We hire out safety equipment to beaches, lakes and event organisers. We need a remote-controlled water rescue buoy that drives out to a swimmer and brings him back, and that survives hire customers.

1. Volume: 1,000 a year. Price aim: €4,000 each, with tooling spread over three years.
2. Its rigid parts, with any grab lines tucked in, must sit on a 1,200 x 800 mm pallet and stand no higher than 300 mm.
3. One lifeguard carries and launches it: 20 kg at most.
4. Peak drive power of 4 kW at 36 V nominal. It must reach 6 m/s empty, bring in an adult at 1.2 m/s, and run for an hour at 3 m/s.
5. Reserve buoyancy of at least 25 kg. It must stay afloat with its hull holed.
6. Several people must be able to hold on. A rider may pull backward on one handgrip with 250 N, 180 mm from the centre line.
7. The operator steers by radio from shore and sees what lies ahead. A conscious rider can take over by hand.
8. It starts on touching water. If it lands upside down, it rights itself.
9. A 12 mm test finger must not reach moving blades, at any opening.
10. IP67. It lives in salt water, sand and sun.
11. It charges without being opened, from our 42 V, 8 A chargers. Their plugs take two contacts 18 mm apart.
12. It shows red to port, green to starboard and white on top. It carries accessories on a standard three-prong action-camera mount with an M5 screw.
13. Customers drag it over concrete and run it through weed. Our beach staff must be able to clear weed from it with one hand tool, and our workshop must be able to replace a drive without replacing the hull.

# The design

**What the rescue asks of the craft**

1. *Loads.* The drive must turn 4 kW into thrust without exposed blades. The handgrip sees 250 N at 180 mm from the centre line. A bag over an intake can load its grille with 1 bar at most. Everything outside lives in salt water, so exposed metal is stainless steel, or aluminium that is hard anodised or coated.

**A hull to hold on to**

2. *A U, open at the stern.* A plain board of the same length gives hand room only along its edge. Two legs with a 410 mm gap let a swimmer come in between them, and put a drive at the end of each. The craft is 1,000 mm long, 694 mm wide without the slack ropes, and about 253 mm high at the accessory screw's knob.

3. *One rotomoulded hull in LDPE, wall 5 mm.* A laminated hull costs too much labour at 1,000 a year. Two injection-moulded halves need very large tools and a long weld. The price aim decides for rotomoulding, which also gives side handles and rope posts in the same piece. Holes are drilled in a jig, so moulding shrinkage doesn't shift them. They take 34 closed stainless rivet nuts.

4. *Foam in both sides.* Two fills of 305 g at 40 g/l give 15.2 l. The hull's own plastic, about 5 kg, displaces another 5 l. Together they carry the 16.75 kg craft when the hull is flooded.

**Thrust without open blades**

5. *Two waterjets, no rudder.* Open propellers fail the finger test. A single jet with a steering nozzle needs twice the flow area: at the same proportions its bore grows from 78 to 110 mm, and the nozzle needs an actuator and a pivot. Two jets stand 552 mm apart. One alone at 188 N turns the craft with 188 x 0.276 = 52 N m.

6. *Pump size.* A 78 mm bore around a 35 mm hub leaves 3,820 mm². With an open outlet, an estimated 28 l/s would leave at 7.3 m/s and push with 28 x 7.3 = 205 N. The outlet's guard ring covers 355 mm², 9% of that area. At a blunt edge's drag coefficient of about 1 and the same pump pressure, thrust falls to 205 / 1.09 = 188 N a jet, with 26.8 l/s leaving at 7.0 m/s. The blades' pitch is 96 mm; at 6,300 rpm that is 10 m/s. A pitch of 60 mm would give 6.3 m/s, with almost no slip left at the 6 m/s target.

7. *Motor in the intake water.* A motor inside the leg would need a long shaft through the hull, and would heat a closed plastic space. Ours lies in a 65 mm aluminium tube ahead of the impeller, where the incoming water cools it. Four M5 screws hold the drive to the leg; they can be reached once outlet and pump body are off.

8. *Impeller axis, need against capacity.*
   - Need: 2.8 N m peak at 6,300 rpm.
   - Motor: 200 rpm/V gives 0.0477 N m/A; at 60 A that is 2.86 N m. There is no reducer.
   - Shaft: 8 mm stainless. At the 3 mm cross-hole, 2,800 / 68 mm³ = 41 MPa in shear. The hole's edge sees about four times the plain shaft's 28 MPa, 111 MPa, against about 205 MPa at yield.
   - Bearings: two 608 in the motor and a 696 behind the impeller. The front 608 takes the impeller's forward push, still 205 N since the guard ring's drag falls on the outlet, against about 340 N, a quarter of its static rating, which is the usual axial limit for so small a bearing.
   - Structure: four M5 screws on an 84 mm circle share the torque, 17 N each.

9. *Intake grille and guard ring.* Slots 8 mm wide stop a 12 mm finger. About 4,900 mm² lies open under the duct, so water enters at 5.5 m/s. Under a bag's 1 bar, the grille's shallowest bars see 1.1 N/mm x 116² / 8 / 30 mm³ = 62 MPa; wet PA6-GF30 bears about 100 MPa. A foam seal round the rim keeps the pump from drawing air out of the pod shell. At the outlet, four vanes alone would leave 21.5 mm between hub and bore, and a finger would find the blades about 33 mm inside the rim. A ring 2 mm thick, moulded on halfway, leaves gaps of 10 mm.

**Power in one dry box**

10. *Battery, ten cells in series and four in parallel.* Ten in series suit the 42 V charger. Four in parallel give 4 x 35 = 140 A, against 120 A for both motors; three would give only 105 A. The pack holds 36 V x 20 Ah = 720 Wh.

11. *One opening for everything.* A battery in each leg would need two hatches. A single PC-ABS box hangs by its flange in a 174 x 128 mm opening, between two silicone gaskets squeezed from 2 to 1.6 mm. Nine M4 screws close the hatch.

12. *Start and stop.* Two electrodes under the hull sense water. An attitude sensor tells when the craft lies upside down, and reversing speed controllers let it turn on the spot. A magnet key over a reed switch in the hatch cuts the supply. A swimmer caught by a jet has no key, so each leg carries a latching stop button on its deck, 50 mm ahead of the pod. Either button breaks the line that closes the battery manager's main switch. Wet electrodes alone don't close it again: after a stop, the controller keeps it open until the magnet key has switched the craft off and on.

**A handlebar for the rider**

13. *Two PA6-GF30 shells on the spine.* They hold camera, satellite receiver and buttons. At the throttle window, with the front wall counted as missing, 250 N x 71 mm / 1,990 mm³ = 9 MPa, a tenth of what the wet material bears.

14. *Fixing into soft plastic.* Two M6 bolts enter from inside the hull. The bar pivots on its saddle's edge, 76 mm out, so the far bolt carries 250 x 104 / 111 = 234 N. Its 18 mm washer spreads that to 1.7 MPa on the hull. Preload comes on top; a tightening torque that the polyethylene stands without creeping away has to be worked out.

15. *Throttle axis.* Each button travels 2.5 mm against a coil spring. Ribs stop it before the switch's 3 mm are used up.

**Making**

- Hull: rotomoulded, routed and drilled.
- Pod shells, hatch, charging socket: injection moulded in ASA, for sun.
- Intakes, pump bodies, outlets, impellers, grilles, bar shells: injection moulded in PA6-GF30, for stiffness. Draft runs along the jet's axis in the duct pieces.
- Battery box and cell holders: injection moulded in flame-retardant PC-ABS.
- Bumper: injection moulded in TPU; it buttons over five screw heads.
- Motor tube, covers and can: turned in 6061 and hard anodised. At 2,000 sets a year this avoids casting tools.
- Shafts and couplings: turned in stainless 316; the shafts' journals are ground.
- Flat gaskets and seals: die-cut.
- Bought: cells, battery manager, motors, speed controllers, bearings, shaft seals, switches, radio and camera modules, ropes, screws.

**Cables**

- An 11 mm cable runs to each jet through a 25 mm conduit in the foam.
- Signal and charging cables enter the battery box through eight grommets, the motor cables through two potted connectors.
- The handlebar's cable passes the deck under its saddle.
- A stop button's cable runs over the foam to the side lamp's board, and the lamp's cable carries its cores on to the battery box.

**Assembly and service**

1. Set the rivet nuts. Fit the stop buttons, whose nuts go in through the ends of the legs. Lay the conduits, pour the foam.
2. Build each motor with its controller can.
3. Bolt intake and motor to the leg. Add pump body, impeller and outlet.
4. Slide on the pod shell, then fit four long screws and the grille.
5. Fit lamps, electrodes, charging socket, mount and bumper.
6. Bolt on the handlebar through the open hatch.
7. Lower in the battery box, close the hatch, thread the ropes.

For weed, four M4 screws release a grille. Four more then release pod shell and outlet, and bare the impeller. All eight have cap heads for a 3 mm key; button heads on the grille would call for a second key, of 2.5 mm.

**Check against the brief**

The model that follows doesn't yet have the air bag that point 8 calls for. It can't be released before that is made.

1. Price: not costed; parts, labour and tooling over 3,000 craft have to be added up before release. The rotomoulded hull, turned motor parts and drives that differ only in the impeller's hand serve it.
2. Size: met, 1,000 x 694 x 253 mm.
3. Mass: met so far, 16.75 kg. The missing air bag may add 3.25 kg at most, which would also use up what the holed hull has to spare.
4. Power: met, 120 A x 36 V = 4.3 kW from the battery, of which the two shafts deliver 3.7 kW. Speeds and endurance: to be tested; an hour allows 720 W on average.
5. Reserve buoyancy: estimated at 32 kg, to be tested. Afloat when holed: about 20 l against 16.75 kg; trim to be tested.
6. Hand holds: met, with ropes, two side handles and the bar. Grip load: the bar sees 9 MPa and the hull 1.7 MPa plus preload under the washer; the hull's wall at the saddle's edge, which takes 250 + 234 = 484 N, is to be tested.
7. Radio and picture: to be tested. Rider's controls: two throttle and two mode buttons are there; the handover from the radio is to be tested.
8. Starting: to be tested. Righting: **missed**. Upside down, only a third of the craft is under water (16.75 of 49 l), so the electrodes under the hull stay dry and the jets never start. Nor could they roll it over, since they push along the hull, and the 3.25 kg left for ballast below the 20 kg limit is too little for a flat hull 694 mm wide. An air bag on one side of the deck must do it, set off by the attitude sensor and a second pair of electrodes up there; its size has to be worked out, and righting tested.
9. Fingers: met, with 8 mm slots at the intake and 10 mm gaps at the outlet.
10. IP67, and life in salt water, sand and sun: to be tested.
11. Charging: met, two outside contacts 18 mm apart and a ten-series pack.
12. Lamps and mount: met, red to port, green to starboard, white on the spine, and three 3 mm prongs with an M5 screw.
13. Clearing weed with one tool: met, one 3 mm key opens the grille and bares the impeller. Replacing a drive: met, it is bolted on. Wear on concrete: to be tested.

Weak spots that stay open: rivet nuts in soft polyethylene can loosen as it creeps; if a long-term pull test shows it, they need wider flanges. The hub bearing has a single lip seal against sandy water; unless it lasts in a sand test, the hub must grow to take a second. The handlebar comes off, and a drive's cable unplugs, only with the battery box out. A stop button's nut can be reached only with that leg's jet off. A stop button pressed by mistake leaves craft and rider adrift until someone brings the magnet key. We must ask the buyer whether the operator may release the stop by radio; his answer isn't in yet.

design.py (build123d, millimetres) builds the pieces and their assembly, and ends with product, the parts list, where each made piece names the folder of its shop programs. Its other words: bodies: what moves as one, the first standing still; joins: how the copies of a body hold; joints: a tree, each at 0 in the pose drawn; stops: copies that meet at the end of a range; followers: pushed along until they touch; springs: their two ends; cables: drawn only; order: each copy with the way it comes from, and how far; show: about six seconds of the product at work; yearly: how many are made in a year; spec: the ratings, loads, sizes and flows of such a product; drives: what moves each axis; balances: it walks, flies, swims or balances. Part 1 of 4:

FILE: design.py
"""Water rescue robot: a rotomoulded U-shaped buoy with two waterjets. X runs aft from the bow, Y to starboard, Z up from the keel."""

import math
from functools import cache

from build123d import *


# Hull
WALL = 5
LEG_END, JET_Y, JET_Z, DECK_Z = 756, 276, 74, 158  # the seam between leg and pod, the jets' axes, the deck
# Upright frames fan round the U, from the centre line to the end of a leg. Each runs from the gunwale over the leg's shoulder to the edge of the notch.
GUNWALE = [  # x, y and height of the widest line; heights of the deck's edge and of the chine; how far the chine lies in
    (7, 0, 125, 146, 88, 20), (11, 45, 125, 146, 87, 20), (31, 101, 124, 147, 80, 18), (69, 159, 121, 150, 69, 15), (131, 224, 117, 151, 56, 11),
    (218, 282, 111, 153, 45, 9), (326, 324, 102, 152, 39, 9), (440, 344, 94, 150, 37, 8), (535, 347, 88, 147, 37, 8), (605, 347, 83, 146, 18, 7),
    *((x, 347, 82, 146, 18, 7) for x in (665, 715, 750, 800, 850))]
SHOULDER = [  # along the frame: its distance from the notch, and the run to its foot; heights of shoulder and foot on the deck, and the same on the bottom
    (213, 40, 149, 144, -3, -3), (213, 40, 149, 144, 7, 7), (213, 40, 149, 144, 16, 16), (210, 40, 150, 145, 25, 25), (203, 36, 151, 146, 35, 35),
    (180, 24, 153, 147, 39, 39), (110, 13, 152, 135, 38, 39), (58, 9, 147, 122, 22, 41), (27, 7, 146, 115, 18, 45), (13, 6, 146, 112, 18, 50),
    (8, 6, 146, 112, 18, 52), *[(7, 6, 146, 112, 18, 52)] * 4]
NOTCH = [  # x, y; top and bottom of its rounded edge
    (615, 0, 107, 52), (615, 28, 107, 54), (615, 58, 107, 55), (615, 87, 107, 55), (619, 114, 107, 55), (627, 138, 107, 55), (640, 159, 107, 55),
    (654, 177, 107, 56), (670, 191, 104, 58), (686, 201, 100, 62), *((x, 205, 96, 68) for x in (704, 726, 750, 800, 850))]
SPINE = [(26, 140), (47, 160), (73, 178), (108, 195), (150, 210), (204, 224), (260, 231), (310, 236), (345, 239)]  # x, z of its crown
SPINE_FOOT, SPINE_SPREAD, SPINE_LEAN, SPINE_CROWN = 68, 0.075, 0.24, 330  # half width at the bow, its growth aft and downward, radius across
HOLLOW = [(40, 88, 226, 19), (95, 102, 236, 19), (140, 122, 246, 19), (180, 141, 255, 19), (204, 153, 261, 19), (219, 161, 265, 14), (226, 166, 266, -1), (231, 170, 265, -18)]  # hand hollows: y, front, rear, depth
HANDLE = [(416, 313, 120, 19), (442, 321, 156, 15.5), (470, 331, 193, 12.5), (494, 331, 193, 12), (548, 331, 193, 12), (574, 331, 193, 12.5), (598, 321, 156, 15.5), (618, 313, 120, 19)]  # x, y, z, radius
STRAKE_Y, STRAKE = 93, [(215, -9), (260, 3.5), (330, 3.5), (400, 3.5), (450, 3.5), (495, -9)]  # under the bottom: x, how far it stands out
ROPE_POSTS = [(171, 118), (417, 97), (692, 92)]  # x, z on the hull's side
POST_D, POST_IN, EYE_D, EYE_SPAN = 10, 7.5, 18, 27  # a rope post, its depth under the side; height of the pocket round it, and its length between centres
CHANNEL_FRONT, CHANNEL_REAR, CHANNEL_FLOOR = 145, 204.5, 170  # across the spine, for the handlebar
TONGUE = Plane((146, 0, 208)).rotated((0, -20, 0))  # the handlebar's tongue, on the spine's crown
TONGUE_LONG, TONGUE_TIP, TONGUE_ROOT, TONGUE_DEEP = 41, 31, 39, 6.5
SIDE_LAMP = (367, JET_Y, 158.5)
STOP, STOP_D = (705, JET_Y, 158.5), 16  # a stop button on each leg's deck, and its thread
SPINE_LAMP, MOUNT = Plane((289, 0, 234.5)).rotated((0, -5.5, 0)), Plane((233, 0, 228.8)).rotated((0, -4, 0))
SOCKET = Plane((620, 0, 72), x_dir=(0, 1, 0), z_dir=(1, 0, 0))  # face of the charging boss
SPIGOT_LONG = 29.2  # on a leg's end, for the pod
BUMPER_SCREWS = [(-165, 122), (-90, 123), (0, 124), (90, 123), (165, 122)]  # y, z
ELECTRODE_X, ELECTRODE_Y = 235, 55
INSERT_HEAD = 0.8
INSERTS = {3: (5, 14), 4: (6, 16), 5: (7, 17)}  # thread: body, length when set; they grip 3.5 to 6
INSERT_NECK, INSERT_FOLD, GRILLE_NUT_LONG = 0.65, 1.5, 9.5  # wall of a rivet nut's plain neck, and how far it reaches behind what it grips; the grille's nuts let the motor pass
CABLE_D, FEEDER_D, PHASE_D, LEAD_D = 4, 11, 5, 7  # signal cables; cables and single wires of the motors; leads of the battery
GROMMETS = {CABLE_D: (7, 11), FEEDER_D: (14, 18)}  # bore: hole, flange

# Hatch: sizes along its seat (aft and down), across, and up from the seat
SEAT_X, SEAT_Z, SEAT_SLOPE = 424, 176, 28  # a point on the seat's centre line, and its fall toward the stern
SEAT = Plane((SEAT_X, 0, SEAT_Z)).rotated((0, SEAT_SLOPE, 0))
HATCH_TOP, HATCH_CROWN, HATCH_WALL = 18.5, 520, 3
HATCH_FRONT, HATCH_CORNER, HATCH_REAR, HATCH_ARC = -108, 78, 129, 107  # HATCH_ARC: radius of its rear edge
HATCH_NARROW, HATCH_WIDE = 75, 107
HATCH_SCREWS = [(-95, 0), *((u, s * v) for u, v in ((-90, 69), (-14, 83), (62, 93), (112, 39)) for s in (-1, 1))]
OPENING_AT, OPENING = 5, (174, 128, 14)  # middle; length, width, corner radius

# Pod: X from the seam, Z from the jet's axis
DRAFT = 0.0096  # 0.55 degrees
COVE, RIB_COVE = 1.5, 0.8  # radii in the mouldings' inside corners, between walls and at the root of a rib or boss
ROOT_COVE = 1  # where arms, tongue and camera housing meet the handlebar's saddle
SHUT_OFF = 4  # degrees by which a mould's steel leans where it shuts on steel
POD = (71, -68, 8, 84, 300, 180, 20)  # half width; heights of bottom, widest line and top; radii of sides, crowns and corners
TAIL = (*POD[:3], 66.5, *POD[4:])
BELL_MOUTH, BELL_FLOOR = (59, -53.5, 1, 55.5, 300, 180, 14), (45, -45, 0, 45, 60, 60, 30)
POD_WALL, POD_GAP, HOOD_END, POD_END = 3, 0.5, 194, 244
POD_RIBS, POD_DRAINS, SKID_Y = (-42, -14, 14, 42), ((-31.5, 29), (0, 28), (31.5, 29)), 30  # drains: middle and width
BAND_FRONT, BAND_REAR, BAND_THICK = 11, 63, 0.25
GRILLE_FRONT, GRILLE_REAR, GRILLE_HALF, GRILLE_TOP = 36, 158, 40, -57
GRILLE_SLOTS, GRILLE_PITCH, GRILLE_BAR = 7, 11, 3
GRILLE_SCREWS = [(x, s * 2 * GRILLE_PITCH) for x in (44.5, 150.5) for s in (-1, 1)]
LEDGE_Z, LEDGE_THICK, LEDGE_END, GRILLE_SEAL = GRILLE_TOP + INSERT_HEAD, 3.5, 50, 1.2  # the seal is squeezed by a third
INTAKE_FRONT, INTAKE_FLOOR, INTAKE_END, INTAKE_R = SPIGOT_LONG + INSERT_HEAD, 33.5, 140, 49
FLANGE_SCREWS = [(s * y, z) for y, z in ((35, 68), (54, -36)) for s in (-1, 1)]
BORE_D, BARREL_D, PUMP_END, OUTLET_END, OUTLET_SCREW_R = 78, 85, 182, 212, 47
LUG_R = OUTLET_SCREW_R - 1  # the middle of a screw column
HUB_D, CONE_TIP, VANE, GUARD_LONG = 35, 228, 2, 10  # GUARD_LONG: the outlet's ring against fingers
IMPELLER_FRONT, IMPELLER_REAR, IMPELLER_WEB, IMPELLER_SEAT = 153, 179, 161, 167
BLADES, BLADE_PITCH, BLADE_AT, TIP_GAP = 3, 96, -92, 0.4  # BLADE_AT: where a blade's helix ends, from +Y
BLADE_THICK = (1.1, 1.9, 2.4, 2.6, 2.6, 2.5, 2.2, 1.7, 1.1)  # along the axis at the tip, from leading to trailing edge

# Motor, along the same X
MOTOR_D, MOTOR_FRONT, MOTOR_REAR, MOTOR_SCREW_R = 65, 39.5, 111.5, 29.3
MOTOR_BOLTS = [(y, z) for y in (-29.7, 29.7) for z in (-29.7, 29.7)]  # on a circle of 84
STATOR_D, STATOR_FRONT, STATOR_REAR, WINDING, ROTOR_D = 52, 55.5, 95.5, 7, 28
TAIL_D, TAIL_FRONT, WIRE_HOLE_R, WIRE_HOLE_D = 96, 24, 15.4, 6
NOSE_BORE, NOSE_FLANGE, NOSE_SEALS, NOSE_END = 50, 116, 115.2, 129.5
CAN_D, CAN_BORE, CAN_FLANGE_D, CAN_FRONT, CAN_FLOOR = 49, 44, 72, -18, -14
LEG_GASKET, CAN_FACE, CAN_SCREW_R = 2, SPIGOT_LONG + 1.6, 31.8  # the screws' heads leave the gasket an unbroken land inside them
ESC_FRONT, ESC_REAR = -6, 22
BEARING, HUB_BEARING = (8, 22, 7), (6, 15, 5)  # bore, outside and width of a 608 and a 696
BEARING_SEAT, END_FLOAT = BEARING[1] + 0.01, 0.2  # H7. The tail cover takes the thrust ahead, the nose cover that astern
SEAL, HUB_SEAL = (8, 22, 7), (6, 16, 7)
CORD, GROOVE_WIDE, GROOVE_DEEP = 2, 2.65, 1.5  # O-rings, squeezed by a quarter
O_RINGS = [(28, CAN_BORE), (43, STATOR_D), (108, NOSE_BORE)]  # middle of each groove, and the bore that it seals
SHAFT_D, ROTOR_SEAT_D, COLLAR_D, SHAFTS_MEET, SHAFT_END = 8, 10, 12, 140, 195.5
COUPLING_D, COUPLING_LONG, PIN_D, PINS = 16, 20, 3, (135, 145, 155.5)
HUB_BEARING_AT = PUMP_END + HUB_SEAL[2] + 0.3

# Handlebar
BAR_MID, BAR_WALL, BAR_FOOT, BAR_BOLT_Y = 186, 2.5, CHANNEL_FLOOR + 0.3, 35  # BAR_MID: height of its parting
SADDLE = [(CHANNEL_FRONT + 1, 208.4), (CHANNEL_REAR, 223.2)]  # x, z of its crown
ARM = [  # y; front and rear; heights of underside and top
    (40, 147.5, 202.5, 171, 200), (72, 148, 202.5, 171, 201), (95, 155, 204, 172, 201), (120, 163, 206, 173, 199.5), (145, 173, 211, 173, 197.5), (175, 186, 221, 169, 193.5),
    (205, 198, 232, 165, 187), (225, 205, 239, 160, 180), (239, 209, 244, 158.6, 173), (248, 213, 242, 158.6, 168), (253, 222, 235, 161, 164)]
PARTING = [*((y, BAR_MID) for y in (0, 148, 150, 156)), (175, 182), (205, 175.5), (225, 169), (240, 164), (253, 162.5)]  # y, z
ARM_SWEEP, ARM_SQUARENESS, ARM_HOLLOW = 22, 3, 246  # ARM_HOLLOW: how far out it is hollow
GRIP_START, GRIP_PITCH, GRIP_GROOVES, GRIP_DEEP = 143, 6.5, 11, 0.6
CAMERA_HOUSING, CAMERA_HALF, CAMERA_Z, WINDOW_D = [(149.8, 196), (154.5, 231.5), (190, 236.5), (203, 227.5), (203.5, 196)], 28.5, 220, 13
SATELLITE, SATELLITE_AT = (20, 28, 8), 11.5  # the receiver, and its middle ahead of the housing's ridge, where its compass is far from the power leads
BAR_SCREWS = [(174, 56, 13), (174, 80, 13), (193.5, 152, 9.5), (213, 200, 9.5)]  # x, y, length
THROTTLE = Plane((164, 120, BAR_MID)).rotated((0, 0, -20))  # the starboard button, pressed along X
BUTTON_WIDE, BUTTON_HIGH, BUTTON_OUT, BUTTON_TRAVEL = 22, 17, 13, 2.5
BUTTON_BACK, BUTTON_STEM, BUTTON_GUIDE, SWITCH_FRONT = 0.5, 5, 8, 18  # along its travel
MODE_BUTTON, MODE_BUTTON_D = (205.5, 99, 177.5), 12
SWITCH = (8, 12, 6.4)  # the case of a throttle switch
NUT_PLATE, NUT_PLATE_X = (90, 16, 6), CHANNEL_REAR - BAR_WALL - 0.2
SLEEVE_D, SLEEVE_LONG = 12, 4  # it spreads a bolt's side load in the hull's soft wall
BAR_CABLE, BAR_VENT, VENT_D = Plane((162, -16, CHANNEL_FLOOR)), Plane((162, 16, CHANNEL_FLOOR)), 12  # under the saddle

# Hatch and battery box, in the seat's frame
GASKET, GASKET_GAP, GASKET_WIDE = 2, 1.6, 6
VISOR, VISOR_CORNER = 30, 15.5
DISPLAY_AT, DISPLAY_RECESS, DISPLAY_WINDOW, DISPLAY_FLOOR = -59, (46, 68), (18, 35), 16
PANEL, PANEL_DEEP, PANEL_WIDE = [(-75, 79), (-31, 50), (84, 50), (84, 90)], 1.2, 29  # sunk on either side; it runs out into the crown
KEY_AT, KEY_D, KEY_FLOOR = 81, 32, 17  # the recess for the magnet key
SCREW_FLOOR = 4.3
BOX_WALL, BOX_FLANGE, SHELF, SHELF_THICK, WELL_HALF = 3, 2.5, -21, 4, 39.5  # the box and all in it
CELL_D, CELL_LONG, CELL_PITCH, CELL_SLOPE, FIRST_CELL = 21.2, 70.2, 22.4, 30, (-63, -186.5)
CELL_GROUPS = [*((0, row) for row in range(5, -1, -1)), *((4, row) for row in range(4))]  # ten in series, each of four cells from this column on, in this row
HOLDER, HOLDER_AT, HOLDER_RIM = 3, 27, 13
STRIP, BUSBAR, STRIP_WIDE = 0.2, 1, 10  # a strip carries the current of one cell, a busbar that of all four
SHELF_Y, PLATE_THICK = 51, 3
CONNECTOR_D, BOX_VENT, BOX_VENT_D = 16, (4, SHELF_Y), 5
BMS_AT, BMS, BMS_THREAD, BMS_HOLES = 56, (52, 48, 9), 6.5, [(u, v) for u in (-20, 20) for v in (-18, 18)]  # the battery manager
VIDEO_AT, VIDEO = (-4, -23), (28, 28, 6)  # the video transmitter lies on the clamp plate, which cools it through a heat-conducting glue
SENSE_D, SENSE_LANE = 1, 12  # a sense wire, and how far it runs from the axes of the pack's end cells
SENSE_TERMINALS = (6.7, 5.4, 8, 4.1, 9.3, 2.8, 16.5, -16, 15)  # across the battery manager's front, for the strips in their order
PLATE_SCREWS = [(u, s * SHELF_Y) for u in (-62, 72) for s in (-1, 1)]
SHELF_GROMMETS, FEEDER_AT = [(u, s * SHELF_Y) for s in (-1, 1) for u in (-46, -30, -14, 22)], 46
BOARD_AT, BOARD, BOARD_THICK, STANDOFF = -27, (90, 64), 1.6, 10
BOARD_HOLES = [(u, v) for u in (-41, 41) for v in (-28, 28)]
EDGE_SOCKETS = ("port lamp", "spine lamp", "port electrode", "starboard lamp", "handlebar", "starboard electrode")  # they face their grommets
BOARD_SOCKETS = {"supply": (40, 4), "port jet": (40, -18), "starboard jet": (40, 18), "video": (40, -7), "radio": (30, 22), "display": (-3, 0),
                 **{name: (u - BOARD_AT, math.copysign(BOARD[1] / 2 - 3.6, v)) for name, (u, v) in zip(EDGE_SOCKETS, SHELF_GROMMETS[:3] + SHELF_GROMMETS[4:])}}

# Bumper: y; heights of its lower and upper edge; thickness
BUMPER = [(0, 108, 139, 7.6), (60, 108, 139, 7.6), (120, 107, 140, 7.6), (168, 106, 141, 7.6), (193, 107, 139, 7.6), (207, 111, 133, 6.5), (213, 119, 125, 2.5)]
BUMPER_TAB = [(0, 120, 149, 5.5), (14, 120, 149, 5.5), (28, 120, 149, 5.5), (38, 120, 149, 5.5), (44, 120, 145, 5), (50, 120, 136, 4)]
BUMPER_FLOOR, BUMPER_NECK = 3.3, 6  # it buttons onto five screw heads, which stand on spacers

# Lamps, mount, charging socket and ropes
LAMP_D, LAMP_TOP_D, LAMP_HIGH, LAMP_BOARD_D, LAMP_SCREW_R, LAMP_LINK = 41, 27, 12, 36, 10.5, 9  # LAMP_LINK: how far from its middle a stop button's cable comes in
MOUNT_D, MOUNT_BASE, MOUNT_PIVOT, MOUNT_SCREW_R, PRONG, PRONG_GAP, PRONG_R = 32, 4.8, 15.5, 11.5, 3, 3.2, 7.5  # the three prongs of an action-camera mount
SOCKET_WIDE, SOCKET_HIGH, SOCKET_OUT, SOCKET_FLOOR, CONTACT_Y, PAD = 47, 30, 8, 3.3, 9, 1.5
CONTACT_NECK, PIVOT_D = 5.5, 5.3
ROPE_D, STRANDS, FERRULE_LONG = 7, 7.1, 10  # STRANDS: between the two in a ferrule
FERRULES = [(5, 28, -16), (-2, 32, -18), (-5, 30, -17)]  # from each post: along the hull, out of it, and up
ROPE_LOOPS = [[(180, 296, 77), (204, 323, 64), (249, 354, 57), (311, 377, 53), (362, 390, 54), (392, 390, 60)], [(435, 392, 53), (474, 408, 43), (551, 412, 41), (620, 407, 46), (663, 396, 58)]]
FOAM_Y, FOAM_FRONT, FOAM_TOP, FOAM_GAP = 112, 50, 116, 0.1
FOAM_NICK = (645, 205, FOAM_TOP)  # where the hull's wall gathers under the leg's shoulder
CONDUIT, CONDUIT_D = ((490, 108, 78), (668, 264, 75)), 25  # a motor's cable goes through it with its plug on


# ---------------------------------------------------------------- Sculpted skins

def faired(cage, per, closed=False):
    """Points on the cubic spline that a control polygon spans, per of them to a side. An open one keeps its two ends."""
    beyond = lambda a, b: tuple(2 * p - q for p, q in zip(a, b))
    cage = [cage[-1], *cage, *cage[:2]] if closed else [beyond(*cage[:2]), *cage, beyond(cage[-1], cage[-2])]
    spots = [(i, k / per) for i in range(len(cage) - 3) for k in range(per)] + ([] if closed else [(len(cage) - 4, 1)])
    weights = lambda t: ((1 - t) ** 3, 3 * t ** 3 - 6 * t * t + 4, 3 * t * (1 + t - t * t) + 1, t ** 3)
    return [tuple(sum(w * v for w, v in zip(weights(t), column)) / 6 for column in zip(*cage[i:i + 4])) for i, t in spots]


def inward(rings, i, k):
    """The normal at point k of ring i."""
    ring, before, after = rings[i], rings[max(i - 1, 0)], rings[min(i + 1, len(rings) - 1)]
    return (Vector(after[k]) - Vector(before[k])).cross(Vector(ring[(k + 1) % len(ring)]) - Vector(ring[k - 1])).normalized()


def loop(points, seam):
    """A smooth closed section in two halves, which meet at its first point and at point number seam. Their unequal pace there keeps a loft from twisting."""
    p = [Vector(q) for q in points] * 2
    way = lambda k: (p[k + 1] - p[k - 1]) / 2
    return Wire([Edge.make_spline(p[a:b + 1], [way(a), way(b) * 0.99], parameters=list(range(b - a + 1)), scale=False) for a, b in ((0, seam), (seam, len(points)))])


def skin(rings, wall=0.0, seam=None):
    """A solid lofted through flat rings of points, or the room inside a wall of it."""
    laid = [[Vector(p) + inward(rings, i, k) * wall for k, p in enumerate(ring)] for i, ring in enumerate(rings)]
    for i in (0, -1):
        a, b, c = (Vector(rings[i][k * len(rings[i]) // 3]) for k in range(3))
        across = (b - a).cross(c - a).normalized()
        laid[i] = [p - across * (p - a).dot(across) for p in laid[i]]
    return Solid.make_loft([loop(ring, seam or len(ring) // 2) for ring in laid])


def frame(row, skew):
    """One frame of the hull: from the chine up the side, over the deck, round the notch and back along the bottom. skew: how much its slant stretches the gunwale."""
    x0, y0, widest, edge, chine, flare, web, run, top, foot, under, heel, x1, y1, upper, lower = row
    span = math.hypot(x1 - x0, y1 - y0)
    shoulder, rest = span - web, web - run
    toe, brow, inner, bilge = shoulder + run, 26 * skew, shoulder - 19, (flare + 19) * skew
    lip, tip = span - min(rest / 4, 22), span - min(rest / 30, 2)
    belly = min(max(39 - chine, 0) / 21, 1) * 6  # the legs are crowned underneath
    floor = lambda f, sag: (inner + (bilge - inner) * f, under + (chine - under) * f ** 2.6 - sag * belly)
    cage = [(flare * 0.4 * skew, chine + 20), (-0.4, (chine + 2 * widest) / 3 + 4), (-0.4, (edge + 2 * widest) / 3 - 3), (3 * skew, edge - 17), (7 * skew, edge), (brow, min(edge + 6.5, DECK_Z - 1)),
            ((2 * brow + inner) / 3, DECK_Z + 0.5), ((brow + 2 * inner) / 3, DECK_Z + 0.5), (inner, min(top + 6.5, (top + DECK_Z) / 2 + 1)), (shoulder, top), (shoulder + run * 0.55, (top + foot) / 2),
            (toe, foot), (toe + rest * 0.15, foot + (upper - foot) * 0.15), (toe + rest * 0.45, foot + (upper - foot) * 0.42), (lip, upper + (foot - upper) * 0.12), (tip, upper - 6), (span, (upper + lower) / 2),
            (tip, lower + 5), (lip, lower + (heel - lower) * 0.3), (toe + rest * 0.4, lower + (heel - lower) * 0.85), (toe, heel), (shoulder + run * 0.55, (under + heel) / 2), (shoulder, under),
            floor(0, 1), floor(1 / 3, 2), floor(2 / 3, 2), floor(1, 1), (flare * skew, chine + 1)]
    return [(x0 + (x1 - x0) * s / span, y0 + (y1 - y0) * s / span, z) for s, z in faired(cage, 3, closed=True)]


@cache
def hull_rings():
    half = [(*a, *b, *c) for a, b, c in zip(GUNWALE, SHOULDER, NOTCH)]
    rows = faired([(r[0], -r[1], *r[2:13], -r[13], *r[14:]) for r in half[:0:-1]] + half, 3)
    rings = []
    for before, row, after in zip(rows[:1] + rows, rows, rows[1:] + rows[-1:]):
        along, across = Vector(after[:2]) - Vector(before[:2]), Vector(row[12:14]) - Vector(row[:2])
        rings.append(frame(row, 1 / along.normalized().cross(across.normalized()).length))
    return rings


def spine_rings():
    """The spine's crown rises from the bow, and falls again flush with the hatch."""
    slope = math.radians(SEAT_SLOPE)
    falling = [(x, SEAT_Z + HATCH_TOP / math.cos(slope) - (x - SEAT_X) * math.tan(slope) - 0.5, HATCH_CROWN * math.cos(slope)) for x in (375, 420, 470, 515, 555, 592)]
    rings = []
    for x, top, crown in faired([(x, z, SPINE_CROWN) for x, z in SPINE] + falling, 2):
        side = lambda z: (SPINE_FOOT + SPINE_SPREAD * x - 30 * math.exp((SPINE[0][0] - x) / 22) + SPINE_LEAN * (DECK_Z - z), z)
        roof = lambda y: (y, top - y * y / 2 / crown)
        y, z = side(roof(side(top - 7)[0])[1])
        base = min(z - 30, 112)
        half = [(y / 2, base), side(base), side(base + 9), side((base + z) / 2), side(z - 11), (y, z), roof(y - 11), roof(y * 0.6), roof(y * 0.3)]
        rings.append([(x, a, b) for a, b in faired([(0, base), *((-a, b) for a, b in half), (0, top), *half[::-1]], 3, closed=True)][::-1])
    return rings


def hollow_rings():
    rings = []
    for y, front, rear, depth in faired(HOLLOW, 3):
        z, rise = DECK_Z - depth, 22
        cage = [(front - 8, z + 62), (front - 4, z + 40), (front + 4, z + rise), (front + 15, z + 8), (front + 21, z), (front + 32, z), (rear - 42, z), (rear - 30, z), (rear - 20, z + 7), (rear - 4, z + rise), (rear + 8, z + 40), (rear + 10, z + 62)]
        rings.append([(x, y, z) for x, z in faired(cage[::-1], 3, closed=True)])
    return rings


def tube_rings(path, count=12):
    """Circles square to a path of (x, y, z, radius)."""
    rings = []
    for before, (*centre, r), after in zip(path[:1] + path, path, path[1:] + path[-1:]):
        way = (Vector(after[:3]) - Vector(before[:3])).normalized()
        across = Plane(tuple(centre), x_dir=way.cross(Vector(0, 1, 0)), z_dir=way)
        rings.append([across.from_local_coords((r * math.cos(k * math.tau / count), r * math.sin(k * math.tau / count))) for k in range(count)])
    return rings


# ---------------------------------------------------------------- Hull

SIDES = (-1, 1)  # port, starboard
ON_FLOOR, HANGING = (Align.CENTER, Align.CENTER, Align.MIN), (Align.CENTER, Align.CENTER, Align.MAX)


def both(shape):
    return [shape, shape.mirror(Plane.XZ)]


def without(shape, *tools):
    with BuildPart() as rest:
        add(shape, clean=False)
        add(tools, mode=Mode.SUBTRACT, clean=False)
    return rest.part


def faces_by_edge(solid):
    sides = {}
    for face in solid.faces():
        for edge in face.edges():
            sides.setdefault(edge, []).append(face)
    return {edge: faces for edge, faces in sides.items() if len(faces) == 2}


def creases(solid, where):
    """The edges at which two faces meet at an angle, of those whose middle passes the test."""
    return [e for e, (a, b) in faces_by_edge(solid).items() if where(e @ 0.5) and a.normal_at(e @ 0.5).get_angle(b.normal_at(e @ 0.5)) > 2]


def within(solids):
    """A test of whether a point lies in or on one of them."""
    boxes = [solid.bounding_box(optimal=False) for solid in solids]
    return lambda p: any(all(a - 1 < v < b + 1 for a, v, b in zip(box.min, p, box.max)) and solid.is_inside(p, 0.01) for solid, box in zip(solids, boxes))


def nooks(solid, where=lambda p: True):
    """The edges in inside corners, of those whose middle passes the test."""
    return [e for e, (a, b) in faces_by_edge(solid).items() if where(e @ 0.5) and a.normal_at(e @ 0.5).cross(b.normal_at(e @ 0.5)).dot(e % 0.5) < -0.1]


def pod_section(x, inset=0.0, sizes=POD):
    """The crowned square of leg and pod, across X."""
    half, low, widest, high, side_r, top_r, corner_r = sizes
    sag = lambda radius, off: radius - inset - math.sqrt((radius - inset) ** 2 - off ** 2)
    corners = []
    for crown, way in ((low + inset, 1), (high - inset, -1)):
        y = half / 2
        for _ in range(20):
            z = crown + way * sag(top_r, y)
            y = half - inset - sag(side_r, z - widest)
        corners.append((y, crown, z))
    with BuildSketch(Plane.YZ.offset(x)) as section:
        with BuildLine():
            for s, (y, crown, z) in zip(SIDES, corners):
                ThreePointArc((-y, z), (0, crown), (y, z))
                ThreePointArc((s * corners[0][0], corners[0][2]), (s * (half - inset), widest), (s * corners[1][0], corners[1][2]))
        make_face()
        fillet(section.vertices(), corner_r - inset)
    return section.sketch.face()


def plan_of(front, rear, left, right, radius=0.0):
    with BuildSketch() as plan:
        with Locations(((front + rear) / 2, (left + right) / 2)):
            Rectangle(rear - front, right - left)
        if radius:
            fillet(plan.vertices(), radius)
    return plan.sketch.face()


def tapered(*faces):
    return Solid.make_loft([f.outer_wire() for f in faces], ruled=True)


def turned(profile, axis=Axis.X):
    """A solid of revolution from corners (along the axis, diameter)."""
    corners = [(a, d / 2, 0) if axis == Axis.X else (d / 2, 0, a) for a, d in profile]
    return Solid.revolve(Face(Wire.make_polygon(corners)), 360, axis)


@cache
def bare_hull(wall=0.0):
    return skin(hull_rings(), wall, seam=72)


def on_hull(start, way):
    """The plane, facing out, where a line from outside meets the hull."""
    point, normal = min(bare_hull().find_intersection_points(Axis(start, way)), key=lambda hit: (hit[0] - Vector(start)).length)
    return Plane(point, z_dir=normal)


@cache
def rope_posts():
    """A plane at the middle of each starboard post: X along the hull, Y out of it, Z up the post."""
    spots = [on_hull((x, 500, z), (0, -1, 0)) for x, z in ROPE_POSTS]
    return [Plane(p.origin - p.z_dir * POST_IN, x_dir=p.z_dir.cross(Vector(0, 0, 1)), z_dir=p.z_dir.cross(Vector(0, 0, 1)).cross(p.z_dir)) for p in spots]


def rope_eye(wall):
    """An oval pocket in the side that runs on round the back of a post."""
    with BuildPart() as eye:
        with BuildSketch(Plane.XZ.offset(-POST_IN)) as mouth:
            SlotCenterToCenter(EYE_SPAN, EYE_D + 2 * wall)
        extrude(amount=-18)
        with BuildSketch(Plane.XZ.offset(-POST_IN)):
            add(mouth.sketch_local)
            split(bisect_by=Plane.YZ)
        revolve(axis=Axis((0, POST_IN, 0), (0, 0, 1)), revolution_arc=-180)
        if not wall:  # a post is too thin to be hollow
            Cylinder(POST_D / 2, 2 * EYE_D, mode=Mode.SUBTRACT)
    return eye.part


def rope_eyes(wall):
    return [eye for post in rope_posts() for eye in both(post * rope_eye(wall))]


def post_dimples(wall):
    """Inside, the melt sinks into both ends of each post."""
    dimple = turned([(-9, 0), (-2, 4.8), (2, 4.8), (9, 0)])
    return [copy for post in rope_posts() for s in SIDES for copy in both(post * Pos(0, -0.6, s * (EYE_D / 2 + wall + 1.1)) * dimple)]


def hatch_recess(wall):
    with BuildPart() as recess:
        with BuildSketch(SEAT.offset(-wall)) as plan:
            with Locations((HATCH_FRONT - 1 - wall, 0)):
                Rectangle(HATCH_CORNER - HATCH_FRONT + 2 + 2 * wall, 2 * (HATCH_WIDE + 6 + wall), align=(Align.MIN, Align.CENTER))
            with Locations((HATCH_REAR - HATCH_ARC, 0)):
                Circle(HATCH_ARC + 1 + wall)
            fillet([v for v in plan.vertices() if HATCH_CORNER < v.X < HATCH_REAR and abs(v.Y) < HATCH_WIDE], 14 - wall)
        extrude(amount=60)
        fillet(min(recess.faces(), key=lambda f: f.center().dot(SEAT.z_dir)).edges(), 0.9 + wall)
    return recess.part


def tongue_plan(grow, root):
    """The tongue's outline, which flares into the saddle."""
    half = [(-TONGUE_LONG - grow, TONGUE_TIP + 0.8 * grow), (-8 - grow / 2, TONGUE_ROOT + 0.9 * grow), (root, TONGUE_ROOT + 1.5 * grow + 8 + root)]
    with BuildSketch() as plan:
        Polygon(*((x, -y) for x, y in half), *half[::-1], align=None)
        tip, flare, _ = plan.vertices().group_by(Axis.X)
        fillet(tip, 10 + grow)
        fillet(flare, 14 - grow)
    return plan.sketch.face()


def tongue_recess(wall):
    with BuildPart() as recess:
        extrude(TONGUE.offset(-TONGUE_DEEP - wall) * tongue_plan(1 + wall, 8), amount=30)
        fillet(min(recess.faces(), key=lambda f: f.center().dot(TONGUE.z_dir)).edges(), 0.9 + wall)
    return recess.part


def tongue_bead(wall):
    """Inside, the melt fills the sharp corner between the tongue's recess and the channel."""
    corner, end = Plane((CHANNEL_FRONT - wall, 0, TONGUE.origin.Z - 1.25 * (TONGUE_DEEP + wall)), x_dir=(0, 1, 0), z_dir=(-1, 0, 0)), TONGUE_ROOT + 5
    return corner * turned([(-end, 0), (4 - end, 3.3), (end - 4, 3.3), (end, 0)])


def bar_channel(wall):
    with BuildPart() as channel:
        with Locations(((CHANNEL_FRONT + CHANNEL_REAR) / 2, 0, CHANNEL_FLOOR - wall)):
            Box(CHANNEL_REAR - CHANNEL_FRONT + 2 * wall, 200, 90, align=ON_FLOOR)
        fillet(channel.edges().filter_by(Axis.Y).group_by(Axis.Z)[0], 3 + wall)
    return channel.part


def charging_boss(wall):
    with BuildPart() as boss:
        with BuildSketch(SOCKET), Locations((0, -3)):
            RectangleRounded(70 - 2 * wall, 52 - 2 * wall, 24 - wall)
        with BuildSketch(SOCKET.offset(-130)), Locations((0, -18)):
            RectangleRounded(100 - 2 * wall, 78 - 2 * wall, 34 - wall)
        loft(ruled=True)
        if wall:
            split(bisect_by=SOCKET.offset(-wall), keep=Keep.BOTTOM)
        fillet(boss.faces().sort_by(Axis.X)[-1].edges(), 6 - wall)
    return boss.part


def spigot(wall):
    """The end of a leg, on which the pod's shell sits."""
    inset, end = POD_WALL + 0.6 + 0.98 * wall, SPIGOT_LONG - wall
    with BuildPart() as part:
        add(tapered(pod_section(0, inset), pod_section(end, inset + 0.3)))
        fillet(part.faces().sort_by(Axis.X)[-1].edges(), 6 - wall)
    return Pos(LEG_END, JET_Y, JET_Z) * part.part


def step_rounding(wall):
    """Inside a leg, the wall's way round the step to the spigot."""
    step, run = POD_WALL + 0.6, wall + 1.1
    with BuildPart() as ring:
        add(tapered(pod_section(-run, -wall), pod_section(0, -wall)))
        add(tapered(pod_section(-run, step), Pos(0, 0, 0.15) * pod_section(-0.68 * wall, step + 0.76 * wall), pod_section(0, step + 0.98 * wall)), mode=Mode.SUBTRACT)
    return Pos(LEG_END, JET_Y, JET_Z) * ring.part


def strake(wall):
    spots = [(on_hull((x, STRAKE_Y, -50), (0, 0, 1)), out) for x, out in STRAKE]
    return skin(tube_rings(faired([(*(p.origin + p.z_dir * (out - 12)), 12) for p, out in spots], 2)), wall)


def lamp_seats():
    return [Plane((SIDE_LAMP[0], s * SIDE_LAMP[1], SIDE_LAMP[2])) for s in SIDES] + [SPINE_LAMP]


def stop_seats():
    return [Plane((STOP[0], s * STOP[1], STOP[2])) for s in SIDES]


@cache
def hull_body(wall=0.0):
    """The hull as it fills its mould, or the room inside that wall."""
    hollows, handles = both(skin(hollow_rings(), -wall, seam=33)), both(skin(tube_rings(faired(HANDLE, 3)), wall))
    spine = skin(spine_rings(), wall, seam=8)
    pads = [seat.offset(-wall) * turned([(0, 0), (0, d - wall / 2), (-9, d + 36 - wall / 2), (-9, 0)], Axis.Z) for seat, d in zip(lamp_seats() + stop_seats(), (45, 45, 43, 34, 34))]
    pads.append(MOUNT.offset(-wall) * tapered(*(Pos(0, 0, -z) * plan_of(-40, 33, 0.3 * wall - half, half - 0.3 * wall) for z, half in ((0, 25), (9, 36)))))  # the ridge behind the camera
    body = bare_hull(wall).cut(*hollows)
    body = body.fillet(8 - wall, creases(body, lambda p: p.X < LEG_END and abs(p.Y) > SPINE_FOOT)).fuse(spine)
    body = body.fillet(3 + wall, creases(body, lambda p: p.X < LEG_END)).fuse(*handles)
    body = body.fillet(7 + wall, creases(body, lambda p: p.X < LEG_END)).fuse(charging_boss(wall))
    body = body.fillet(3 + wall, creases(body, lambda p: p.X < LEG_END))
    with BuildPart() as hull:
        add(body, clean=False)
        split(bisect_by=Plane.YZ.offset(LEG_END), keep=Keep.BOTTOM)
        if wall:
            add(both(step_rounding(wall)), mode=Mode.SUBTRACT, clean=False)
        add([*both(spigot(wall)), *both(strake(wall)), *pads], clean=False)
    body = hull.part
    for recesses, gathered in ((rope_eyes(wall), 1.5), ([hatch_recess(wall)], 2), ([bar_channel(wall)], 1.5), ([tongue_recess(wall)], 1)):
        body = without(body, *recesses)
        if wall:  # the melt gathers in the corners round a recess
            body = body.fillet(gathered, creases(body, within(recesses)))
    return without(body, tongue_bead(wall)).fuse(*post_dimples(wall)) if wall else body


def at(plane, x=0.0, y=0.0, z=0.0):
    """The plane, moved along its own axes."""
    return Plane(plane.from_local_coords((x, y, z)), x_dir=plane.x_dir, z_dir=plane.z_dir)


def across(x, y=0.0, z=0.0, way=1):
    """A plane that faces aft, or forward."""
    return Plane((x, y, z), x_dir=(0, way, 0), z_dir=(way, 0, 0))


@cache
def insert_seats():
    """Where the hull carries a threaded insert, by what is screwed to it: the thread, and planes on the hull's outside."""
    return {"hatch": (4, [at(SEAT, u, v) for u, v in HATCH_SCREWS]),
            "bumper": (4, [on_hull((-50, y, z), (1, 0, 0)) for y, z in BUMPER_SCREWS]),
            "lamps": (3, [at(seat, s * LAMP_SCREW_R) for seat in lamp_seats() for s in SIDES]),
            "mount": (3, [at(MOUNT, s * MOUNT_SCREW_R) for s in SIDES]),
            "socket": (4, [at(SOCKET, s * CONTACT_Y) for s in SIDES]),
            "motors": (5, [across(LEG_END + SPIGOT_LONG, s * JET_Y + y, JET_Z + z) for s in SIDES for y, z in MOTOR_BOLTS]),
            "electrodes": (5, [on_hull((ELECTRODE_X, s * ELECTRODE_Y, -50), (0, 0, 1)) for s in SIDES])}


def bolt_seats():
    """Inside the spine, where the handlebar's bolts bear."""
    return [across(CHANNEL_REAR + WALL, s * BAR_BOLT_Y, BAR_MID) for s in SIDES]


def hull_holes():
    """Diameter and plane of each drilled hole."""
    return [*((INSERTS[m][0], seat) for m, seats in insert_seats().values() for seat in seats), *((6, seat) for seat in lamp_seats()), *((SLEEVE_D, seat) for seat in bolt_seats()),
            *((CAN_D + 1, across(LEG_END + SPIGOT_LONG, s * JET_Y, JET_Z)) for s in SIDES), (GROMMETS[CABLE_D][0], BAR_CABLE), (VENT_D, BAR_VENT),
            *((STOP_D, seat) for seat in stop_seats()), *((6, at(seat, 0, s * LAMP_LINK)) for s, seat in zip(SIDES, lamp_seats()))]


def make_hull():
    with BuildSketch(at(SEAT, OPENING_AT)) as opening:
        RectangleRounded(*OPENING)
    rim = opening.sketch.face().outer_wire()
    faces = [Face.extrude(edge, SEAT.z_dir * -WALL) for edge in rim.edges()]
    for wall in (0.0, WALL):  # outside and inside meet in the rim of the hatch opening
        skins = hull_body(wall).faces()
        seat = min(skins.filter_by(GeomType.PLANE), key=lambda f: f.distance_to(SEAT.offset(-wall).origin))
        faces += [Face(seat.outer_wire(), [rim.translate(SEAT.z_dir * -wall)]), *(f for f in skins if not f.is_same(seat))]
    bores = [seat.offset(1) * Solid.make_cylinder(d / 2, WALL + 3, Plane.YX) for d, seat in hull_holes()]
    with BuildPart() as hull:
        add(Solid(Shell(faces)), clean=False)
        add(bores, mode=Mode.SUBTRACT, clean=False)
    return hull.part


# ---------------------------------------------------------------- Pod

def ring_of(count, radius, start=45):
    return [(radius * math.cos(math.radians(start + 360 * k / count)), radius * math.sin(math.radians(start + 360 * k / count))) for k in range(count)]


def bore(plane, d, depth):
    """A round hole that goes into the plane."""
    return plane * Solid.make_cylinder(d / 2, depth, Plane.YX)


def post(plane, d, height, taper=1.0):
    """A boss or peg that stands on the plane and narrows by its draft."""
    return plane * Solid.make_cone(d / 2, d / 2 - height * math.tan(math.radians(taper)), height)


def pod_tube(start, end, inset=0.0, sizes=POD):
    return tapered(*(pod_section(x, inset + DRAFT * x, sizes) for x in (start, end)))


def lofted(*sections):
    """A ruled solid through polygons, each given as x and its corners (y, z)."""
    return Solid.make_loft([Wire.make_polygon([(x, y, z) for y, z in corners]) for x, corners in sections], ruled=True)


def oblong(y, half, low, high):
    return [(y - half, low), (y + half, low), (y + half, high), (y - half, high)]


def bell(wall):
    return tapered(pod_section(OUTLET_END - wall, -wall * 2 / 3, BELL_FLOOR), pod_section(POD_END, -wall * 1.1, BELL_MOUTH))


def pod_rib(y):
    """A rib between the hood and the tail's roof, with its gussets."""
    hood, roof = (sizes[3] - DRAFT * HOOD_END - y * y / 2 / POD[5] for sizes in (POD, TAIL))
    return lofted((HOOD_END - 18, oblong(y, 0.8, hood - 2.2, hood - 1.5)), (HOOD_END, oblong(y, 1, roof - 2, hood - 1.5)), (HOOD_END + 20, oblong(y, 0.8, roof - 1.8, roof - 1)))


def skid(y):
    low = lambda x: POD[1] + DRAFT * x + y * y / 2 / POD[5]
    section = lambda x, half: (x, [(y - half + 2.6, low(x) - 4), (y + half - 2.6, low(x) - 4), (y + half, low(x) + 1.5), (y - half, low(x) + 1.5)])
    return lofted(section(GRILLE_REAR, 4.8), section(POD_END - 3, 4))


def grille_opening():
    with BuildPart() as opening:
        with BuildSketch(Plane.XY.offset(GRILLE_TOP)), Locations(((GRILLE_FRONT + GRILLE_REAR) / 2, 0)):
            RectangleRounded(GRILLE_REAR - GRILLE_FRONT + POD_GAP, 2 * GRILLE_HALF + POD_GAP, 4)
        extrude(amount=-40, taper=-1)
    return opening.part


def make_pod_shell():
    screws = ring_of(4, OUTLET_SCREW_R)
    with BuildPart() as room:
        add([pod_tube(POD_GAP, HOOD_END, POD_WALL), pod_tube(HOOD_END, POD_END - POD_WALL, POD_WALL, TAIL)])
        add([bell(POD_WALL), *(post(across(OUTLET_END + 9, y, z, -1), 14, 9 + POD_WALL) for y, z in screws)], mode=Mode.SUBTRACT)
    with BuildPart() as drains:
        with BuildSketch(across(POD_END - 2 * POD_WALL)) as slots:
            add(across(0).to_local_coords(pod_section(0, POD_WALL + DRAFT * POD_END + 0.1, TAIL)))
            add(across(0).to_local_coords(pod_section(0, POD_WALL + DRAFT * POD_END + 5, TAIL)), mode=Mode.SUBTRACT)
            add([Pos(y, POD[1]) * Face.make_rect(wide, 50) for y, wide in POD_DRAINS], mode=Mode.INTERSECT)
            fillet(slots.vertices(), 1.8)
        extrude(amount=3 * POD_WALL)
    with BuildPart() as shell:
        add(pod_tube(HOOD_END, POD_END, 0, TAIL))
        add(bell(0), mode=Mode.SUBTRACT)
        fillet(shell.edges().group_by(Axis.X)[-1], 2)
        add([pod_tube(POD_GAP, HOOD_END), *(skid(s * SKID_Y) for s in SIDES)])
        add([room.part, drains.part, grille_opening(), bore(across(OUTLET_END + 1), BARREL_D, POD_WALL + 2)], mode=Mode.SUBTRACT)
        add([pod_rib(y) for y in POD_RIBS])
        add([post(across(OUTLET_END, y, z), 8, 12, -1) for y, z in screws], mode=Mode.SUBTRACT)
        add([bore(across(OUTLET_END, y, z), 4.5, POD_WALL) for y, z in screws], mode=Mode.SUBTRACT)
    return shell.part


def make_band():
    """Reflective tape, which ends on either side of the grille."""
    with BuildPart() as band:
        add(pod_tube(BAND_FRONT, BAND_REAR, -BAND_THICK))
        add(pod_tube(BAND_FRONT - 1, BAND_REAR + 1), mode=Mode.SUBTRACT)
        with Locations((BAND_FRONT, 0, 0)):
            Box(2 * POD_END, 2 * GRILLE_HALF + 3, 80, align=HANGING, mode=Mode.SUBTRACT)
    return band.part


def make_grille():
    middle, long = (GRILLE_FRONT + GRILLE_REAR) / 2, GRILLE_REAR - GRILLE_FRONT
    top = Plane((middle, 0, GRILLE_TOP), x_dir=(1, 0, 0), z_dir=(0, 0, -1))
    with BuildPart() as grille:
        with BuildSketch(top):
            RectangleRounded(long, 2 * GRILLE_HALF, 3.75)
        extrude(amount=12, taper=1)
        with BuildSketch(top), GridLocations(1, GRILLE_PITCH, 1, GRILLE_SLOTS):
            RectangleRounded(long - 2 * GRILLE_BAR, GRILLE_PITCH - GRILLE_BAR, 1)
        extrude(amount=12, taper=-1, mode=Mode.SUBTRACT)
        with Locations(*((x + math.copysign(1, x - middle), y, GRILLE_TOP) for x, y in GRILLE_SCREWS)):
            Box(12, GRILLE_PITCH, GRILLE_BAR, align=HANGING)
        add([bore(Plane((x, y, GRILLE_TOP)), 4.5, GRILLE_BAR) for x, y in GRILLE_SCREWS], mode=Mode.SUBTRACT)
        add(pod_tube(0, HOOD_END), mode=Mode.INTERSECT)
    return grille.part


def make_grille_seal():
    """Between the grille's rim and the intake: it keeps the pump from drawing air out of the shell."""
    with BuildPart() as seal:
        with BuildSketch():
            add(plan_of(GRILLE_FRONT - 0.5, GRILLE_REAR + 0.5, -GRILLE_HALF - 0.5, GRILLE_HALF + 0.5, 4))
            add(plan_of(GRILLE_FRONT + GRILLE_BAR, GRILLE_REAR - GRILLE_BAR, GRILLE_BAR - GRILLE_HALF, GRILLE_HALF - GRILLE_BAR, 1.5), mode=Mode.SUBTRACT)
        extrude(amount=GRILLE_SEAL)
    return seal.part


def horseshoe(x, wall, low):
    grow = wall + DRAFT * (x - INTAKE_FLOOR)
    with BuildSketch(across(x)) as section:
        Circle(INTAKE_R + grow)
        Rectangle(2 * (GRILLE_HALF + grow), -low, align=(Align.CENTER, Align.MAX))
        fillet(section.vertices().group_by(Axis.Y)[1], COVE + POD_WALL - wall)
        if not wall:
            fillet(section.vertices().group_by(Axis.Y)[0], COVE + 0.5)
    return section.sketch.face()


def flange(x):
    """Intake and pump meet in a bulkhead, which steadies the shell."""
    with BuildPart() as plate:
        extrude(pod_section(x, POD_WALL + DRAFT * INTAKE_END + 0.7), amount=POD_WALL, dir=(1, 0, 0))
        split(bisect_by=Plane.XY.offset(LEDGE_Z))
    return plate.part


def ledge_seats():
    """Under the two ledges, where the grille's rivet nuts sit."""
    return [Plane((x, y, LEDGE_Z), z_dir=(0, 0, -1)) for x, y in GRILLE_SCREWS]


def ledge(root, end, half):
    middle, draft = (LEDGE_Z + LEDGE_THICK / 2), DRAFT * (end - root) / 2
    return lofted(*((x, oblong(0, half + d, middle - LEDGE_THICK / 2 - d, middle + LEDGE_THICK / 2 + d)) for x, d in ((root, draft), (end, -draft))))


def make_intake():
    """Leads the water from the grille round the motor to the pump."""
    mouth = lambda x: (x, oblong(0, GRILLE_HALF - GRILLE_BAR - 0.25 - DRAFT * (INTAKE_END - x), POD[1], -INTAKE_R))  # between two rails, for the grille's seal
    with BuildPart() as water:
        add(tapered(*(horseshoe(x, 0, LEDGE_Z + LEDGE_THICK - DRAFT * (x - INTAKE_FLOOR)) for x in (INTAKE_FLOOR, INTAKE_END))))
        fillet(water.faces().sort_by(Axis.X)[0].edges(), COVE)
        add(lofted(mouth(LEDGE_END), mouth(INTAKE_END)))
    with BuildPart() as intake:
        add(tapered(*(horseshoe(x, POD_WALL, LEDGE_Z) for x in (INTAKE_FRONT, INTAKE_END))))
        fillet(intake.faces().sort_by(Axis.X)[0].edges().sort_by(Axis.Z)[1:], COVE + POD_WALL)
        add([flange(INTAKE_END - POD_WALL), *(post(across(INTAKE_END, y, z, -1), 10, 10) for y, z in FLANGE_SCREWS)])
        fillet(nooks(intake.part), COVE)
        add([water.part, bore(across(INTAKE_FLOOR), CAN_FLANGE_D + 0.2, 5)], mode=Mode.SUBTRACT)
        add([bore(across(INTAKE_FLOOR, y, z), 5.5, 5) for y, z in MOTOR_BOLTS], mode=Mode.SUBTRACT)
        add([bore(across(INTAKE_END, y, z), 5, 10) for y, z in FLANGE_SCREWS], mode=Mode.SUBTRACT)  # heat-set inserts M4
        add([bore(seat.offset(1), INSERTS[4][0], 6) for seat in ledge_seats()[:2]], mode=Mode.SUBTRACT)
    return intake.part


def lug(x, angle, length):
    """A screw column on the outside of barrel or outlet, from x aft."""
    with BuildPart() as column:
        with BuildSketch(across(x)), PolarLocations(LUG_R, 1, angle):
            SlotCenterToCenter(2, 9.6)
        extrude(amount=length, taper=0.55)
    return column.part

def make_pump_body():
    plate, throat, lip = INTAKE_END + POD_WALL, IMPELLER_FRONT - 3, INTAKE_END - 3
    pilot = 2 * (INTAKE_R + DRAFT * (lip - INTAKE_FLOOR)) - 0.3
    with BuildPart() as barrel:
        add([filled([(plate, BARREL_D + 0.7), (PUMP_END, BARREL_D)]), *(lug(plate, 45 + 90 * k, PUMP_END - plate) for k in range(4))])
        fillet(nooks(barrel.part), RIB_COVE)
    with BuildPart() as pump:
        add([flange(INTAKE_END), ledge(plate, GRILLE_REAR, GRILLE_HALF)])
        add(filled([(lip, pilot - 1), (lip + 0.5, pilot), (INTAKE_END, pilot), (plate, pilot - 6), (throat + 0.5, BARREL_D)]))
        fillet(nooks(pump.part, lambda p: p.X > INTAKE_END + 1 and p.Z > LEDGE_Z + LEDGE_THICK - 1), COVE)
        add(barrel.part)
        add(turned([(lip, 0), (lip, pilot - 4), (INTAKE_END + 1, BORE_D + 10), (throat - 4, BORE_D + 3), (throat, BORE_D + 0.6), (PUMP_END - 1.6, BORE_D), (PUMP_END - 1.6, BORE_D + 3.4),
                    (PUMP_END, BORE_D + 3.4), (PUMP_END, 0)]), mode=Mode.SUBTRACT)
        for insert, core in zip(ring_of(4, OUTLET_SCREW_R), ring_of(4, LUG_R)):  # heat-set inserts M4, and cores under them
            add([post(across(PUMP_END, *insert, -1), 5.1, 8.5, 0.6), post(across(PUMP_END, *insert, -1), 4.8, 12), post(across(lip, *core), 5.4, PUMP_END - 14 - lip, 0.6)], mode=Mode.SUBTRACT)
        add([bore(across(plate, y, z), 4.5, POD_WALL) for y, z in FLANGE_SCREWS], mode=Mode.SUBTRACT)
        add([bore(seat.offset(1), INSERTS[4][0], 6) for seat in ledge_seats()[2:]], mode=Mode.SUBTRACT)
    return pump.part


# A bearing 696 lies behind a lip seal 6 x 16 x 7, which a bead keeps in
HUB_SEATS = [(PUMP_END, HUB_SEAL[1] + 0.2), (PUMP_END + 0.25, HUB_SEAL[1] - 0.3), (PUMP_END + 0.5, HUB_SEAL[1] - 0.3), (PUMP_END + 1, HUB_SEAL[1]), (HUB_BEARING_AT, HUB_SEAL[1]),
             (HUB_BEARING_AT, HUB_BEARING[1]), (HUB_BEARING_AT + HUB_BEARING[2], HUB_BEARING[1]), (HUB_BEARING_AT + HUB_BEARING[2], 13.2)]


def make_outlet():
    """Ring, four vanes, and the hub with the seats of a lip seal and of the shaft's rear bearing."""
    r, shoulder = HUB_D / 2, CONE_TIP - 23
    with BuildPart() as outlet:
        with BuildSketch():
            with BuildLine():
                Polyline((CONE_TIP, 0), (PUMP_END, 0), (PUMP_END, r), (shoulder, r - 0.25))
                Spline((shoulder, r - 0.25), (shoulder + 14, r - 5.5), (CONE_TIP, 0), tangents=((1, -0.02), (0.3, -1)))
            make_face()
        revolve(axis=Axis.X)
        add(turned([(PUMP_END, 21), (PUMP_END, HUB_D - 6), (shoulder, HUB_D - 6.5), (shoulder + 9, 24), (shoulder + 9, 21.7)]), mode=Mode.SUBTRACT)
        add(filled([*HUB_SEATS, (CONE_TIP - 9, 12.7), (CONE_TIP - 3.5, 3)]), mode=Mode.SUBTRACT)
        add(turned([(PUMP_END - 1.5, BORE_D), (PUMP_END - 1.5, BORE_D + 3.2), (PUMP_END, BORE_D + 3.2), (PUMP_END, BARREL_D), (OUTLET_END, BARREL_D - 0.6), (OUTLET_END, BORE_D + 0.6)]))
        guard, guard_end = (HUB_D + BORE_D) / 2, PUMP_END + GUARD_LONG  # halfway between hub and bore, it keeps a finger from the blades
        add(turned([(PUMP_END, guard - VANE), (PUMP_END, guard + VANE), (guard_end, guard + VANE - 0.4), (guard_end, guard - VANE + 0.4)]))
        vane = lofted((PUMP_END, oblong(0, VANE / 2, r - 1.5, BORE_D / 2 + 1)), (shoulder + 4, oblong(0, VANE / 2 - 0.3, r - 1.5, BORE_D / 2 + 1)))
        for k, (y, z) in enumerate(ring_of(4, OUTLET_SCREW_R)):
            add([vane.rotate(Axis.X, 45 + 90 * k), lug(PUMP_END, 45 + 90 * k, OUTLET_END - POD_WALL - PUMP_END)])
            add(post(across(OUTLET_END, y, z, -1), 5.1, OUTLET_END - PUMP_END, 0.6), mode=Mode.SUBTRACT)
    return outlet.part


WRAP = 360 * (IMPELLER_REAR - IMPELLER_FRONT) / BLADE_PITCH


def screwed(sections, short=0):
    """A loft through sections drawn at the impeller's front, each carried further along the blades' helix; it stops so many degrees short of each end."""
    turns = [short + (WRAP - 2 * short) * k / (len(sections) - 1) for k in range(len(sections))]
    return Solid.make_loft([Pos(BLADE_PITCH * turn / 360, 0, 0) * Rot(turn, 0, 0) * face.outer_wire() for turn, face in zip(turns, sections)])


def sector(start, end, inner, outer):
    """At the impeller's front, between two angles."""
    corners = [ring_of(1, r, a)[0] for r, a in ((inner, start), (outer, start), (outer, (start + end) / 2), (outer, end), (inner, end))]
    return Face(Wire.make_polygon([(IMPELLER_FRONT, y, z) for y, z in corners]))


def blade_section(thick):
    """From the hub out, in a plane through the axis."""
    root, tip = HUB_D / 2 - 2, BORE_D / 2 - TIP_GAP
    corners = [(-1.1 * thick, root), (-thick / 2, tip), (thick / 2, tip), (1.1 * thick, root)]
    return Face(Wire.make_polygon([(IMPELLER_FRONT + x, *ring_of(1, r, BLADE_AT - WRAP)[0]) for x, r in corners]))


def before_blades(radius):
    """The room that lies ahead of each blade's middle, from one gap between blades to the next. Its sides lean in toward the stern."""
    lead, pitch = BLADE_AT - WRAP, 360 / BLADES
    gap = (pitch - WRAP) / 2
    sides = Solid.extrude_taper(sector(lead - gap, lead + pitch - gap, 12, 1.5 * radius), (IMPELLER_REAR - IMPELLER_FRONT, 0, 0), SHUT_OFF)
    room = screwed([sector(lead, lead + pitch - 5, 5, 2 * radius)] * len(BLADE_THICK)) & sides
    return [room.rotate(Axis.X, k * pitch) for k in range(BLADES)]


@cache
def make_port_impeller():
    """Three helical blades. The hub is drafted forward ahead of each blade, and aft behind it."""
    hub = lambda front, rear: turned([(IMPELLER_FRONT, HUB_D - 8), (IMPELLER_FRONT, HUB_D - front), (IMPELLER_REAR, HUB_D - rear), (IMPELLER_REAR, HUB_D - 8)])
    ahead, web = before_blades(HUB_D / 2), IMPELLER_WEB + 3
    blade = screwed([blade_section(thick) for thick in BLADE_THICK], 5.5)
    with BuildPart() as impeller:
        add([hub(-0.4, 0.3).cut(*ahead), *(hub(1.2, 0.5) & room for room in ahead), *(blade.rotate(Axis.X, 360 * k / BLADES) for k in range(BLADES))])
        add(turned([(IMPELLER_FRONT, 0), (IMPELLER_FRONT, HUB_D - 7), (IMPELLER_REAR, HUB_D - 7), (IMPELLER_REAR, 0)]))
        add(turned([(IMPELLER_FRONT, 15), (IMPELLER_FRONT, HUB_D - 6), (IMPELLER_WEB, HUB_D - 6.3), (IMPELLER_WEB, 15.3)]), mode=Mode.SUBTRACT)
        add(turned([(web, 16.2), (web, HUB_D - 6.6), (IMPELLER_REAR, HUB_D - 6), (IMPELLER_REAR, 0), (IMPELLER_SEAT, 0), (IMPELLER_SEAT, 16)]), mode=Mode.SUBTRACT)
        add(filled([(IMPELLER_FRONT, SHAFT_D + 1.1), (IMPELLER_FRONT + 0.5, SHAFT_D + 0.1), (IMPELLER_SEAT, SHAFT_D + 0.1)]), mode=Mode.SUBTRACT)
        add(lofted((IMPELLER_FRONT, oblong(0, PIN_D / 2 + 0.1, -9, 9)), (PINS[2] + PIN_D / 2 + 0.5, oblong(0, PIN_D / 2 + 0.02, -9, 9))), mode=Mode.SUBTRACT)  # for the drive pin
    return impeller.part


def make_starboard_impeller():
    return mirrored(make_port_impeller())


# ---------------------------------------------------------------- Motor and shafts

PITCH = {3: 0.5, 4: 0.7, 5: 0.8, 6: 1, 8: 1.25, 12: 1.5, 16: 1}


def tapped(plane, m, depth):
    """A blind thread that goes into the plane, with the drilled hole under it."""
    core, floor = m - PITCH[m], depth + 4 * PITCH[m]
    return plane * turned([(0, 0), (0, m), (-depth, m), (-depth, core), (-floor, core), (-floor - 0.3 * core, 0)], Axis.Z)


def countersunk(plane, depth):
    """For a screw ISO 10642 M3."""
    return plane * turned([(0, 0), (0, 6.8), (-1.7, 3.4), (-depth, 3.4), (-depth, 0)], Axis.Z)


def groove(x, sealed):
    root = sealed - 2 * GROOVE_DEEP
    return turned([(x - GROOVE_WIDE / 2, root), (x - GROOVE_WIDE / 2, sealed), (x + GROOVE_WIDE / 2, sealed), (x + GROOVE_WIDE / 2, root)])


def cross_hole(x):
    return bore(Plane((x, 0, COUPLING_D)), PIN_D, 2 * COUPLING_D)


def motor_screw_seats(x, way):
    return [across(x, y, z, way) for y, z in ring_of(4, MOTOR_SCREW_R, 0)]


def can_screw_seats(x):
    return [across(x, y, z, -1) for y, z in ring_of(4, CAN_SCREW_R)]


# Turned outlines as (x, diameter), from the front aft; seats of bearings 608 and lip seals 8 x 22 x 7
TAIL_REAR, NOSE_FRONT, STATOR_BORE = MOTOR_FRONT + BEARING[2], MOTOR_REAR - BEARING[2], STATOR_D + 0.05
